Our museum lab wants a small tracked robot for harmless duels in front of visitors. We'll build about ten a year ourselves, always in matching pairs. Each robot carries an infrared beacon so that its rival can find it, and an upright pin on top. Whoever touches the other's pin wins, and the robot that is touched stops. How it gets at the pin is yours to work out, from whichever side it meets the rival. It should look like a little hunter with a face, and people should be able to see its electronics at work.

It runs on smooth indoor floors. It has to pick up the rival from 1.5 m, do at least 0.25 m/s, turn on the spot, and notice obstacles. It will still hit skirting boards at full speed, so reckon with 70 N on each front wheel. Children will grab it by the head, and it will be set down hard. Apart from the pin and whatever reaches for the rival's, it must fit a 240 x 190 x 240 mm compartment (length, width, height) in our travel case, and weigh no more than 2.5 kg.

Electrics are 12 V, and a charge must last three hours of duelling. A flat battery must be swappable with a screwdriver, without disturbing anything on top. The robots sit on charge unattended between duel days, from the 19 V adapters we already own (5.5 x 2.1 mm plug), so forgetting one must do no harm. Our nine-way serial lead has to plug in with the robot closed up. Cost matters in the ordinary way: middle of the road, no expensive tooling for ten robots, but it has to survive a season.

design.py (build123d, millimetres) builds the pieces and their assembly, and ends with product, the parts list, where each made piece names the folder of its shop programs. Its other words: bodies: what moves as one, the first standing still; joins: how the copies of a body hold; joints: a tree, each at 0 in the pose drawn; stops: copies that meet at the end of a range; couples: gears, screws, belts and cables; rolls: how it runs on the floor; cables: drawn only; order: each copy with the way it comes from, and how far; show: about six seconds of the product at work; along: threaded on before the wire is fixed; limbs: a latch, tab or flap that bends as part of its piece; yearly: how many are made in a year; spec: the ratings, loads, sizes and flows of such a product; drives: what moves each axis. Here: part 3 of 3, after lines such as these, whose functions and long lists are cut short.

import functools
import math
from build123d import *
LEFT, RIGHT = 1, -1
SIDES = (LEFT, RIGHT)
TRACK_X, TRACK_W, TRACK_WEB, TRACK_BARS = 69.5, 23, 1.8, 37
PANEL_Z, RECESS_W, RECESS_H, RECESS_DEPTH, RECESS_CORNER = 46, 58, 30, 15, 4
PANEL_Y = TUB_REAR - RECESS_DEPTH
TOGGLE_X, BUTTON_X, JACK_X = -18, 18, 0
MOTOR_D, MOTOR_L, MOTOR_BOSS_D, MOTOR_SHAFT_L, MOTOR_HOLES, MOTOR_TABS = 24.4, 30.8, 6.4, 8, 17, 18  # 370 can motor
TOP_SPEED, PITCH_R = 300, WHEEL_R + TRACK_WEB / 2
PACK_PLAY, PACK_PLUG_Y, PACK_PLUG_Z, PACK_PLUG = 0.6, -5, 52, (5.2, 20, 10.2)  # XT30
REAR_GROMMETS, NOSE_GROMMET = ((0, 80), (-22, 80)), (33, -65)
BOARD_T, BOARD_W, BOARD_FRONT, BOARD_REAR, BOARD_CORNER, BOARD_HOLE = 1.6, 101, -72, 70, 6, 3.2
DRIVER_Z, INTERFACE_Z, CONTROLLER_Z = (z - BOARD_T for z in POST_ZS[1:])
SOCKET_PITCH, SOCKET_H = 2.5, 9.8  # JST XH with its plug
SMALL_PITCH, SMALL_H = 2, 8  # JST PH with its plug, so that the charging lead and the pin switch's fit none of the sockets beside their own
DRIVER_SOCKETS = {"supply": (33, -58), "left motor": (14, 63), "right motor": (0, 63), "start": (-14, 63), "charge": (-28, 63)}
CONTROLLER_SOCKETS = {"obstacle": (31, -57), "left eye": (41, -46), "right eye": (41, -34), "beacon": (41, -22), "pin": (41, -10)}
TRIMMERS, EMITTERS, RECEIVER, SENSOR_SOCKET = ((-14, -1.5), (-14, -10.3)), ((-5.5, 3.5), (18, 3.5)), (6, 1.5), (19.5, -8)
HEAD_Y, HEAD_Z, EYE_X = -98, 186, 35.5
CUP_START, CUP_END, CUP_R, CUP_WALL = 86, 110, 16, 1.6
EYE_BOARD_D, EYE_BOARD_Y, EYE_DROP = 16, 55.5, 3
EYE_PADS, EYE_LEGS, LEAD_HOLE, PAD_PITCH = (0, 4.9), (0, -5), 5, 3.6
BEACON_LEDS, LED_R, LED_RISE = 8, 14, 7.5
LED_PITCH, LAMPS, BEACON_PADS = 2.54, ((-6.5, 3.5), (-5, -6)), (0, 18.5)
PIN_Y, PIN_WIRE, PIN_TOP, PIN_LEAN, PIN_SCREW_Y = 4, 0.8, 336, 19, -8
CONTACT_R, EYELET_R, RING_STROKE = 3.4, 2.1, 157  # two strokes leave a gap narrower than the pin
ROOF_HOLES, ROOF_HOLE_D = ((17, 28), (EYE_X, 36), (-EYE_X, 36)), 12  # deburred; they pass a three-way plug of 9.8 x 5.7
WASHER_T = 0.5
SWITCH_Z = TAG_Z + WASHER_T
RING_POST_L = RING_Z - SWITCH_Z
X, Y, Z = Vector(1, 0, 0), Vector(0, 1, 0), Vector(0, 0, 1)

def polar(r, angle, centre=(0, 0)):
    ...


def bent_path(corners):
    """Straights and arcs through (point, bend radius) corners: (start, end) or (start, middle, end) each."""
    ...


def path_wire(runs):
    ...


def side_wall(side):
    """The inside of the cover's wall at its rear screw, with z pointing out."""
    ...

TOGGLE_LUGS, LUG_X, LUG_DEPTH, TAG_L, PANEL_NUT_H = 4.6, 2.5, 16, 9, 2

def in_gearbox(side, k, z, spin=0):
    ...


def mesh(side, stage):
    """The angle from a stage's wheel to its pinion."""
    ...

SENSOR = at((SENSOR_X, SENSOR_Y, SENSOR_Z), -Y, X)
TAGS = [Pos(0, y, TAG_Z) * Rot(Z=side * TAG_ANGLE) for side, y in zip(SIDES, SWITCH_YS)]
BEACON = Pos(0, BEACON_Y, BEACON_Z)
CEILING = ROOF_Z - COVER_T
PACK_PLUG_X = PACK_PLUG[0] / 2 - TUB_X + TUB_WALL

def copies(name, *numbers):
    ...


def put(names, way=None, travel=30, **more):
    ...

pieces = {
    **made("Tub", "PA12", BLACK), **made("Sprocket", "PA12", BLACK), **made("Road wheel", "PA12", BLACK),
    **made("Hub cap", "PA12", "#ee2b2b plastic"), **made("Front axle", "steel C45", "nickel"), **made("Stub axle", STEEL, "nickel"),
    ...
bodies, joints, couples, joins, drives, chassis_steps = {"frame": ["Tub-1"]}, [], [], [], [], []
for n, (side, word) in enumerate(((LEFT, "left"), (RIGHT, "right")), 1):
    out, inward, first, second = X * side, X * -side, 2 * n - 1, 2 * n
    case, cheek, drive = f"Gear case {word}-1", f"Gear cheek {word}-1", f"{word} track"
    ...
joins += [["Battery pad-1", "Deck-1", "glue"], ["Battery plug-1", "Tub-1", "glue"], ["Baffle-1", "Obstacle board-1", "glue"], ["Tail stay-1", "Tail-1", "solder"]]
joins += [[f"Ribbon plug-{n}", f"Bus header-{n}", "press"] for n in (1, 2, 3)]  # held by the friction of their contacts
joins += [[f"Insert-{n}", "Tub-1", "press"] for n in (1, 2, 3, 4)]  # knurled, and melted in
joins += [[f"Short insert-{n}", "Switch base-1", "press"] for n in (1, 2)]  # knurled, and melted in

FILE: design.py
# The screws of the motors and of the boards' posts go in with thread-locker, which is no join here
# Those that pass through the cover's walls and roof have a nylon patch and go in dry, so that the PETG doesn't craze
soldered = {
    "Driver board-1": ["Bus header-1", *copies("Two-way plug", 1, 2, 3, 4), "Small plug-2"], "Interface board-1": ["Bus header-2", "Serial socket-1"],
    "Controller board-1": ["Bus header-3", "Two-way plug-5", "Small plug-1", *copies("Three-way plug", 1, 2), "Five-way plug-1"],
    "Obstacle board-1": ["Five-way plug-2", "Trimmer-1", "Near trimmer-1", *copies("Emitter", 1, 2), "Obstacle receiver-1"],
    "Beacon board-1": [*copies("Beacon diode", *range(1, BEACON_LEDS + 1)), "Red lamp-1", "Green lamp-1"],
    "Eye board-1": ["Eye receiver-1"], "Eye board-2": ["Eye receiver-2"],
}
joins += [[part, board, "solder"] for board, parts in soldered.items() for part in parts]


def fitted(name, board, way, *more):
    return {"group": name, "steps": [put(board), put(soldered[board], way), *more]}


four, (LEFT_OUT, RIGHT_OUT) = (1, 2, 3, 4), (side_wall(side).z_dir for side in SIDES)
order = [
    put("Tub-1"), put(copies("Insert", *four), -Z), put("Battery plug-1", X),
    put(["Power switch-1", "Start button-1"], -Y), put(["Switch nut-1", "Button nut-1", "Charge socket-1"], Y), put("Socket nut-1", -Y),
    put("Front axle-1", X, 170), *chassis_steps, put("Gearbox lid-1", Z), put(copies("Small screw", 1, 2), Z),
    fitted("obstacle module", "Obstacle board-1", -Y, put("Baffle-1", -Y)), fitted("left eye", "Eye board-1", -Y), fitted("right eye", "Eye board-2", -Y),
    *(fitted(name.lower(), f"{name} board-1", Z) for name in ("Driver", "Interface", "Controller", "Beacon")),
    put("@obstacle module", -Y), put(copies("Small screw", 3, 4), -Y),
    {"group": "left bracket", "steps": [put("Cover bracket left-1"), put("Clinch nut-3", -LEFT_OUT, 8)]},
    {"group": "right bracket", "steps": [put("Cover bracket right-1"), put("Clinch nut-4", -RIGHT_OUT, 8)]},
    {"group": "deck", "steps": [
        put("Deck-1"), put(copies("Clinch nut", 1, 2), Y, 10), put(["Grommet-1", *copies("Large grommet", 1, 2)], Z), put("Battery pad-1", -Z),
        put("@left bracket", Z), put("@right bracket", Z), put(copies("Screw M3x8", 5, 6, 7, 8), Z), put(copies("Nut", *four), -Z),
        put(copies("Screw M3x5", 5, 6, 7, 8), -Z), put(copies("Foot post", *four), Z)]},
    put("@deck", Z), put(copies("Tapping screw", 9, 10), Z), put("@driver", Z),
    put(copies("Lower post", *four), Z), put("@interface", Z), put(copies("Upper post", *four), Z),
    put("@controller", Z), put(copies("Top post", *four), Z), put(copies("Tapping screw", 5, 6, 7, 8), Z, 90),
    put(["Ribbon-1", *copies("Ribbon plug", 1, 2, 3)], path=[[0, -7, 0], [0, 0, 90]]),
    *({"group": f"{word} eyepiece", "steps": [put(f"Eyecup-{n}"), put(f"@{word} eye", -Y)]} for n, word in ((1, "left"), (2, "right"))),
    {"group": "head", "steps": [
        put("Binocular body-1"), put("Grip-1", X), put("Grip-2", -X), put(copies("Lens", 1, 2), -Y), put(copies("Lens ring", 1, 2), -Y),
        put("@left eyepiece", Y, 45), put("@right eyepiece", Y, 45), put("Hinge cap-1", -Y), put("Small screw-5", -Y), put("Focus wheel-1", Y),
        put("Tapping screw-11", Y)]},
    {"group": "switch base", "steps": [put("Switch base-1"), put(copies("Short insert", 1, 2), Z)]},
    {"group": "hood", "steps": [
        put("Cover-1"), put("Roof doubler-1", -Z), put("@switch base", Z), put(copies("Washer", 3, 4), -Z), put(copies("Screw M3x16", 1, 2), -Z),
        put(copies("Solder tag", 1, 2), Z), put("Ring post-1", Z), put("Target pin-1", Z), put("Washer-5", Z), put("Nut-5", Z),
        put("Contact ring-1", path=[[0, 0, 6], [0, *polar(150, 90 + PIN_LEAN)]]), put("Washer-6", Z), put("Screw M3x6-3", Z),
        put("@head", -Y, 110), put(copies("Head screw", 1, 2), -Z), put(copies("Beacon post", 1, 2), Z), put(copies("Washer", 1, 2), -Z),
        put(copies("Screw M3x10", 1, 2), -Z), put("@beacon", Z), put(copies("Screw M3x6", 1, 2), Z)]},
    put("@hood", Z, 100), put("Bumper strip-1", -Y), put("Bumper-1", -Y), put(copies("Screw M3x12", 1, 2), -Y),
    put("Washer-7", LEFT_OUT), put("Washer-9", RIGHT_OUT), put("Tail stay-1", X), put("Tail-1", -X), put("Washer-8", LEFT_OUT), put("Washer-10", RIGHT_OUT),
    put("Screw M3x8-9", LEFT_OUT), put("Screw M3x8-10", RIGHT_OUT),
    put("Battery-1", -Z, 60), put("Hatch-1", -Z), put(copies("Screw M3x8", *four), -Z),
]


# ---------------------------------------------------------------- wiring

POWER_D, MOTOR_LEAD_D, SIGNAL_D, LEAD_STEP, LEAD_OUT, FAN_L = 1.5, 1.2, 1, 4, 7, 14  # cores of 0.33, 0.22 and 0.14 mm2; XH contacts crimp 0.33 at most, PH contacts 0.22
RED, DARK, WHITE, ORANGE = "#c4202c plastic", "#2b2024 plastic", "white plastic", "#e8a24a plastic"


def terminals(middle, heading, count=1, pitch=0, row=X):
    """A row of terminals, and the way in which leads leave them."""
    return [Vector(middle) + row * pitch * (k - (count - 1) / 2) for k in range(count)], Vector(heading)


def plug(place, board_z, ways, first=0, count=None):
    pins, heading = terminals((*place, board_z + BOARD_T + SOCKET_H), Z, ways, SOCKET_PITCH)
    return pins[first:first + (count or ways)], heading


def small_plug(place, board_z, first=0, count=2):
    pins, heading = terminals((*place, board_z + BOARD_T + SMALL_H), Z, 2, SMALL_PITCH)
    return pins[first:first + count], heading


def slack_path(points):
    """Rounds each corner as widely as its neighbours allow."""
    room = [(b - a).length / 2 for a, b in zip(points, points[1:])]
    room[0], room[-1] = 2 * room[0] - 0.1, 2 * room[-1] - 0.1
    radii = [min(room[k:k + 2]) / math.tan(math.radians((b - a).get_angle(c - b)) / 2) for k, (a, b, c) in enumerate(zip(points, points[1:], points[2:]))]
    return path_wire(bent_path(list(zip(points, (0, *radii, 0)))))


def leads(colours, d, start, way, end, turns=0):
    """Leads that lie side by side, or are twisted so many turns, from one row of terminals along way to another."""
    rows = (start[0], end[0])
    ends = [sum(row, Vector()) / len(row) for row in rows]
    path = slack_path([ends[0], ends[0] + start[1] * LEAD_OUT, *map(Vector, way), ends[1] + end[1] * LEAD_OUT, ends[1]])
    steps = math.ceil(path.length / LEAD_STEP)
    centres, headings = zip(*((path @ (k / steps), path % (k / steps)) for k in range(steps + 1)))
    pitches = [(row[-1] - row[0]) / (len(row) - 1) if len(row) > 1 else headings[k].cross(Vector(1, 2, 3)) for row, k in zip(rows, (0, -1))]
    across = [pitches[0].normalized()]
    for heading in headings[1:]:
        across.append((across[-1] - heading * across[-1].dot(heading)).normalized())
    twist = math.atan2(across[-1].cross(pitches[1]).dot(headings[-1]), across[-1].dot(pitches[1])) + 2 * math.pi * turns
    fan = lambda length: (1 + math.cos(math.pi * min(length / FAN_L, 1))) / 2
    spans = []
    for k, (side, heading) in enumerate(zip(across, headings)):
        run = path.length * k / steps
        angle = twist * min(max((run - FAN_L / 2) / (path.length - FAN_L), 0), 1)
        pitch = d + (pitches[0].length - d) * fan(run) + (pitches[1].length - d) * fan(path.length - run)
        spans.append((side * math.cos(angle) + heading.cross(side) * math.sin(angle)) * pitch)
    drawn = []
    for n, colour in enumerate(colours):
        points = [centre + span * (n - (len(colours) - 1) / 2) for centre, span in zip(centres, spans)]
        ways = [headings[0], *((b - a).normalized() for a, b in zip(points, points[2:])), headings[-1]]
        drawn.append({"d": d, "finish": colour, "through": [["frame", [round(v, 2) for v in p], [round(v, 3) for v in w]] for p, w in zip(points, ways)]})
    return drawn


def lug(x, rise=0):
    return Vector(x, PANEL_Y - LUG_DEPTH, PANEL_Z + rise)


def motor_lead(side, name, k):
    """From the motor's front tab (k = 0) or its rear one, up through the middle grommet"""
    tab = in_gearbox(side, 3, -MOTOR_L - 2, mesh(side, 2)) * Pos((0.5 - k) * MOTOR_TABS, 0)
    x, y = side * 0.7, REAR_GROMMETS[0][1] - 1.4 * k
    way = [(x, y, 58), (x, y, 94)] if k else [(side, 68, 43), (x, y, 55), (x, y, 96)]
    return leads([(RED, DARK)[k]], MOTOR_LEAD_D, terminals(tab.position, (0, 0.6, 0.8)), way, plug(DRIVER_SOCKETS[name], DRIVER_Z, 2, k, 1))


def eye_leads(side, name):
    """Out of the eyecup, through the roof, and round a loop that lets the cover be lifted. Black silicone shuts and grips them in the cup"""
    x, y = side * EYE_X, ROOF_HOLES[1][1]
    pads = terminals((x, HEAD_Y + EYE_BOARD_Y + BOARD_T, HEAD_Z - EYE_DROP + EYE_PADS[1]), Y, 3, PAD_PITCH)
    way = [(x, HEAD_Y + CUP_START, HEAD_Z), (x, y - 2, HEAD_Z), (x, y + 1.4, CEILING - 11), *WAYS[name]]
    return leads((ORANGE, WHITE, WHITE), SIGNAL_D, pads, way, plug(CONTROLLER_SOCKETS[name], CONTROLLER_Z, 3), 3)


WAYS = {
    "supply": [(-20, 78, 58), (-20, 79, 88), (-40, 78, 91), (-53, 66, 86), (-54, 40, 78), (-54, 0, 77), (-53.5, -40, 82), (-53, -72, 88),
               (-42, -84, 105.5), (30, -84, 105.5), (48, -80, 97), (46, -81, 81), (26, -81, 78), (20, -79, 92), (27, -70, 96.4)],
    "obstacle supply": [(38, -94, 36), (43, -84, 41), (42, -68, 50), (31.8, -69.4, 62), (32, -74.8, 84), (30, -75, 112), (28, -78, 128), (20, -79, 153)],
    "obstacle zones": [(39, -90, 44), (39.5, -76, 54), (33.6, -70.6, 65), (33.6, -74.8, 84), (38, -75, 112), (38, -76, 135), (33, -76, 153)],
    "left eye": [(47, 5, 152), (49, -68, 150), (46, -79, 132), (41, -82, 110), (22, -83, 110), (22, -84, 140), (27, -82, 158.5), (38, -62, 159)],
    "right eye": [(-38, -10, 153), (-40, -78, 156), (16, -82, 156), (22, -80, 136), (30, -80, 118), (44, -82, 132), (43, -76, 158), (46, -48, 159.5)],
    # Loops behind the boards leave 240 of lead in the cover, which can then be lifted clear and laid beside the robot
    "beacon": [(1, 76, 184), (15, 31, 184), (15, 30, 151), (9, 60, 151), (8, 98, 150), (8, 98, 112), (14, 78, 112), (16, 78, 153), (26, 50, 154), (27, -18, 155)],
    "pin": [(18, 16, 170), (19, 26, 170), (19, 27, 148), (24, 60, 146), (32, 98, 146), (34, 98, 110), (34, 78, 110), (32, 78, 148), (31, 40, 147), (32, 2, 154)],
    # Inside the tub
    "pack": [(-37, 8, 60), (-32, -44, 60), (-47, -44, 48)],  # long enough to lower the pack through the hatch
    "pack plus": [(-31, 30, 60), (-26, 50, 60), (-25, 70, 59)], "pack minus": [(-36, 22, 52), (-31, 42, 58), (-10, 62, 60), (-7, 71, 57)],
    "charge out": [(-26, 72, 53), (-25, 79.5, 63), (-25, 79.5, 80), (-29, 75, 96)],
    "charge in": [(-3, 73, 36), (-27, 78, 35), (-24, 82.5, 60), (-23.5, 83, 84), (-26.5, 80, 96)],
    "start": [(5, 74, 50), (3, 81, 60), (1.5, 83, 80), (-6, 84, 93), (-12, 74, 96)],
}
PACK_LEADS = terminals((-30.2, 25, 53), (-0.5, -0.8, 0.3), 2, 3, Vector(0.5, 0, 0.87))
PLUG_IN, PLUG_OUT = (terminals((PACK_PLUG_X, PACK_PLUG_Y + way * PACK_PLUG[1] / 2, PACK_PLUG_Z), Y * way, 2, 5, Z) for way in (-1, 1))
OBSTACLE_PINS = terminals((SENSOR * Pos(*SENSOR_SOCKET, BOARD_T + SOCKET_H)).position, -Y, 5, SOCKET_PITCH)[0]
BEACON_ENDS = terminals((BEACON * Pos(*BEACON_PADS)).position, -Z, 2, PAD_PITCH)
TAG_ENDS = [(place * Pos(TAG_L - 1, 0, WASHER_T + SIGNAL_D / 2)).position for place in TAGS], X
COMMON, RUN = (lug(TOGGLE_X, k * TOGGLE_LUGS) for k in (0, -1))
JACK_MINUS, JACK_PLUS = (lug(JACK_X + side * LUG_X) for side in (RIGHT, LEFT))
JACK_BREAK = lug(JACK_X, -LUG_X)  # joined to the minus lug until a plug goes in
SUPPLY_TWISTS = 16

# Rails: 12 V, 4 Ah from the pack, through its plug, the toggle and a 3 A fuse, to the H-bridges (1.9 A at most);
#   12 V behind a second fuse of 0.5 A, to the regulator and, through the ribbon, the beacon (30 mA);
#   5 V, 0.15 A from the L7805 on the driver board, through the ribbon, to the logic and the sensors.
# The toggle is the stop: it cuts all rails, and its third lug stays free. A touch on the target pin halts the drives from above.
# Charging: 19 V at the socket, two leads on a PH plug to the driver board, a diode, a resettable fuse of 0.25 A and 22 ohms, which let 0.2 A into the pack for good.
#   They join the pack's side of the toggle. A plug in the socket opens its break contact, through which the robot's minus runs.
# Motors: a DRV8871 each (3.6 A, set to limit at 0.94) and a resettable fuse of 0.4 A, two leads to the driver board.
# Start button: two leads to the driver board, and by the ribbon to PB2.
# Obstacle module: five leads to the controller, PC0 to PC2. Eyes: three leads each, PC3 and PC4.
# Pin and ring: two leads on a PH plug, PC5. Beacon: two leads on an XH plug, 12 V.
cables = [
    *leads((DARK, RED), POWER_D, PACK_LEADS, WAYS["pack"], PLUG_IN),
    *leads([RED], POWER_D, (PLUG_OUT[0][1:], Y), WAYS["pack plus"], ([COMMON], -Y)),
    *leads([DARK], POWER_D, (PLUG_OUT[0][:1], Y), WAYS["pack minus"], ([JACK_MINUS], -Y)),
    *leads([RED], MOTOR_LEAD_D, terminals(COMMON, (-0.6, -0.8, 0)), WAYS["charge out"], small_plug(DRIVER_SOCKETS["charge"], DRIVER_Z, 0, 1)),
    *leads([RED], MOTOR_LEAD_D, ([JACK_PLUS], -Y), WAYS["charge in"], small_plug(DRIVER_SOCKETS["charge"], DRIVER_Z, 1, 1)),
    *leads((DARK, RED), POWER_D, ([JACK_BREAK, RUN], -Y), WAYS["supply"], plug(DRIVER_SOCKETS["supply"], DRIVER_Z, 2), SUPPLY_TWISTS),
    *(lead for side, name in ((LEFT, "left motor"), (RIGHT, "right motor")) for k in (0, 1) for lead in motor_lead(side, name, k)),
    *leads([WHITE] * 2, SIGNAL_D, ([lug(BUTTON_X - LUG_X), lug(BUTTON_X + LUG_X)], -Y), WAYS["start"], plug(DRIVER_SOCKETS["start"], DRIVER_Z, 2)),
    *leads([WHITE] * 2, SIGNAL_D, (OBSTACLE_PINS[:2], -Y), WAYS["obstacle supply"], plug(CONTROLLER_SOCKETS["obstacle"], CONTROLLER_Z, 5, 0, 2), 1),
    *leads([WHITE] * 3, SIGNAL_D, (OBSTACLE_PINS[2:], -Y), WAYS["obstacle zones"], plug(CONTROLLER_SOCKETS["obstacle"], CONTROLLER_Z, 5, 2, 3), 1),
    *eye_leads(LEFT, "left eye"), *eye_leads(RIGHT, "right eye"),
    *leads((RED, DARK), SIGNAL_D, BEACON_ENDS, WAYS["beacon"], plug(CONTROLLER_SOCKETS["beacon"], CONTROLLER_Z, 2)),
    *leads([ORANGE] * 2, SIGNAL_D, TAG_ENDS, WAYS["pin"], small_plug(CONTROLLER_SOCKETS["pin"], CONTROLLER_Z)),
]

PIN_PIVOT = RING_POST_L / 2  # the bent pin, where it passes the ring, points at this height
PIN_SWING = round(math.degrees(math.atan2(CONTACT_R - PIN_WIRE, RING_POST_L + PIN_WIRE / 2 - PIN_PIVOT)), 1)
SPIN = 2 * math.pi * TRACK_X


def tracks(left, right):
    """The sprockets' angles once the tracks have run so far."""
    return {f"{word} track": round(math.degrees(run / PITCH_R)) for word, run in (("left", left), ("right", right))}

product = {
    "name": "Tracked contest robot",
    "yearly": 10,
    "pieces": pieces,
    "bodies": bodies,
    "joins": joins,
    "joints": joints,
    "couples": couples,
    "drives": drives,
    "rolls": {"along": [0, -1, 0], "wheels": []},
    "limbs": [{"name": "target pin", "of": "Target pin-1", "box": [[-5, -60, PIN_PIVOT], [5, 18, PIN_TOP - SWITCH_Z + 2]], "at": [0, PIN_Y, SWITCH_Z + PIN_PIVOT],
               "axis": [0, 1, 0], "range": [-PIN_SWING, PIN_SWING]}],
    "stops": [{"joint": "target pin", "at": side * PIN_SWING, "between": ["target pin", "Contact ring-1"]} for side in SIDES],
    "cables": cables,
    "order": order,
    "show": [{"move": {**tracks(240, 240), "roll": 240}, "seconds": 1.5}, {"move": tracks(240 + SPIN, 240 - SPIN), "seconds": 2},
             {"move": {**tracks(120 + SPIN, 120 - SPIN), "roll": 120}, "seconds": 1}, {"move": {"target pin": PIN_SWING}, "seconds": 0.4},
             {"move": {"target pin": -PIN_SWING}, "seconds": 0.5}, {"move": {"target pin": 0}, "seconds": 0.4}],
    # At full speed, a low wall stops each front wheel with 70 N
    "spec": {"grams": 2000, "volts": 12, "run_hours": 3, "loads": [{"on": f"Road wheel-{n}", "newtons": 70, "way": [0, 1, 0]} for n in (1, 4)]},
}
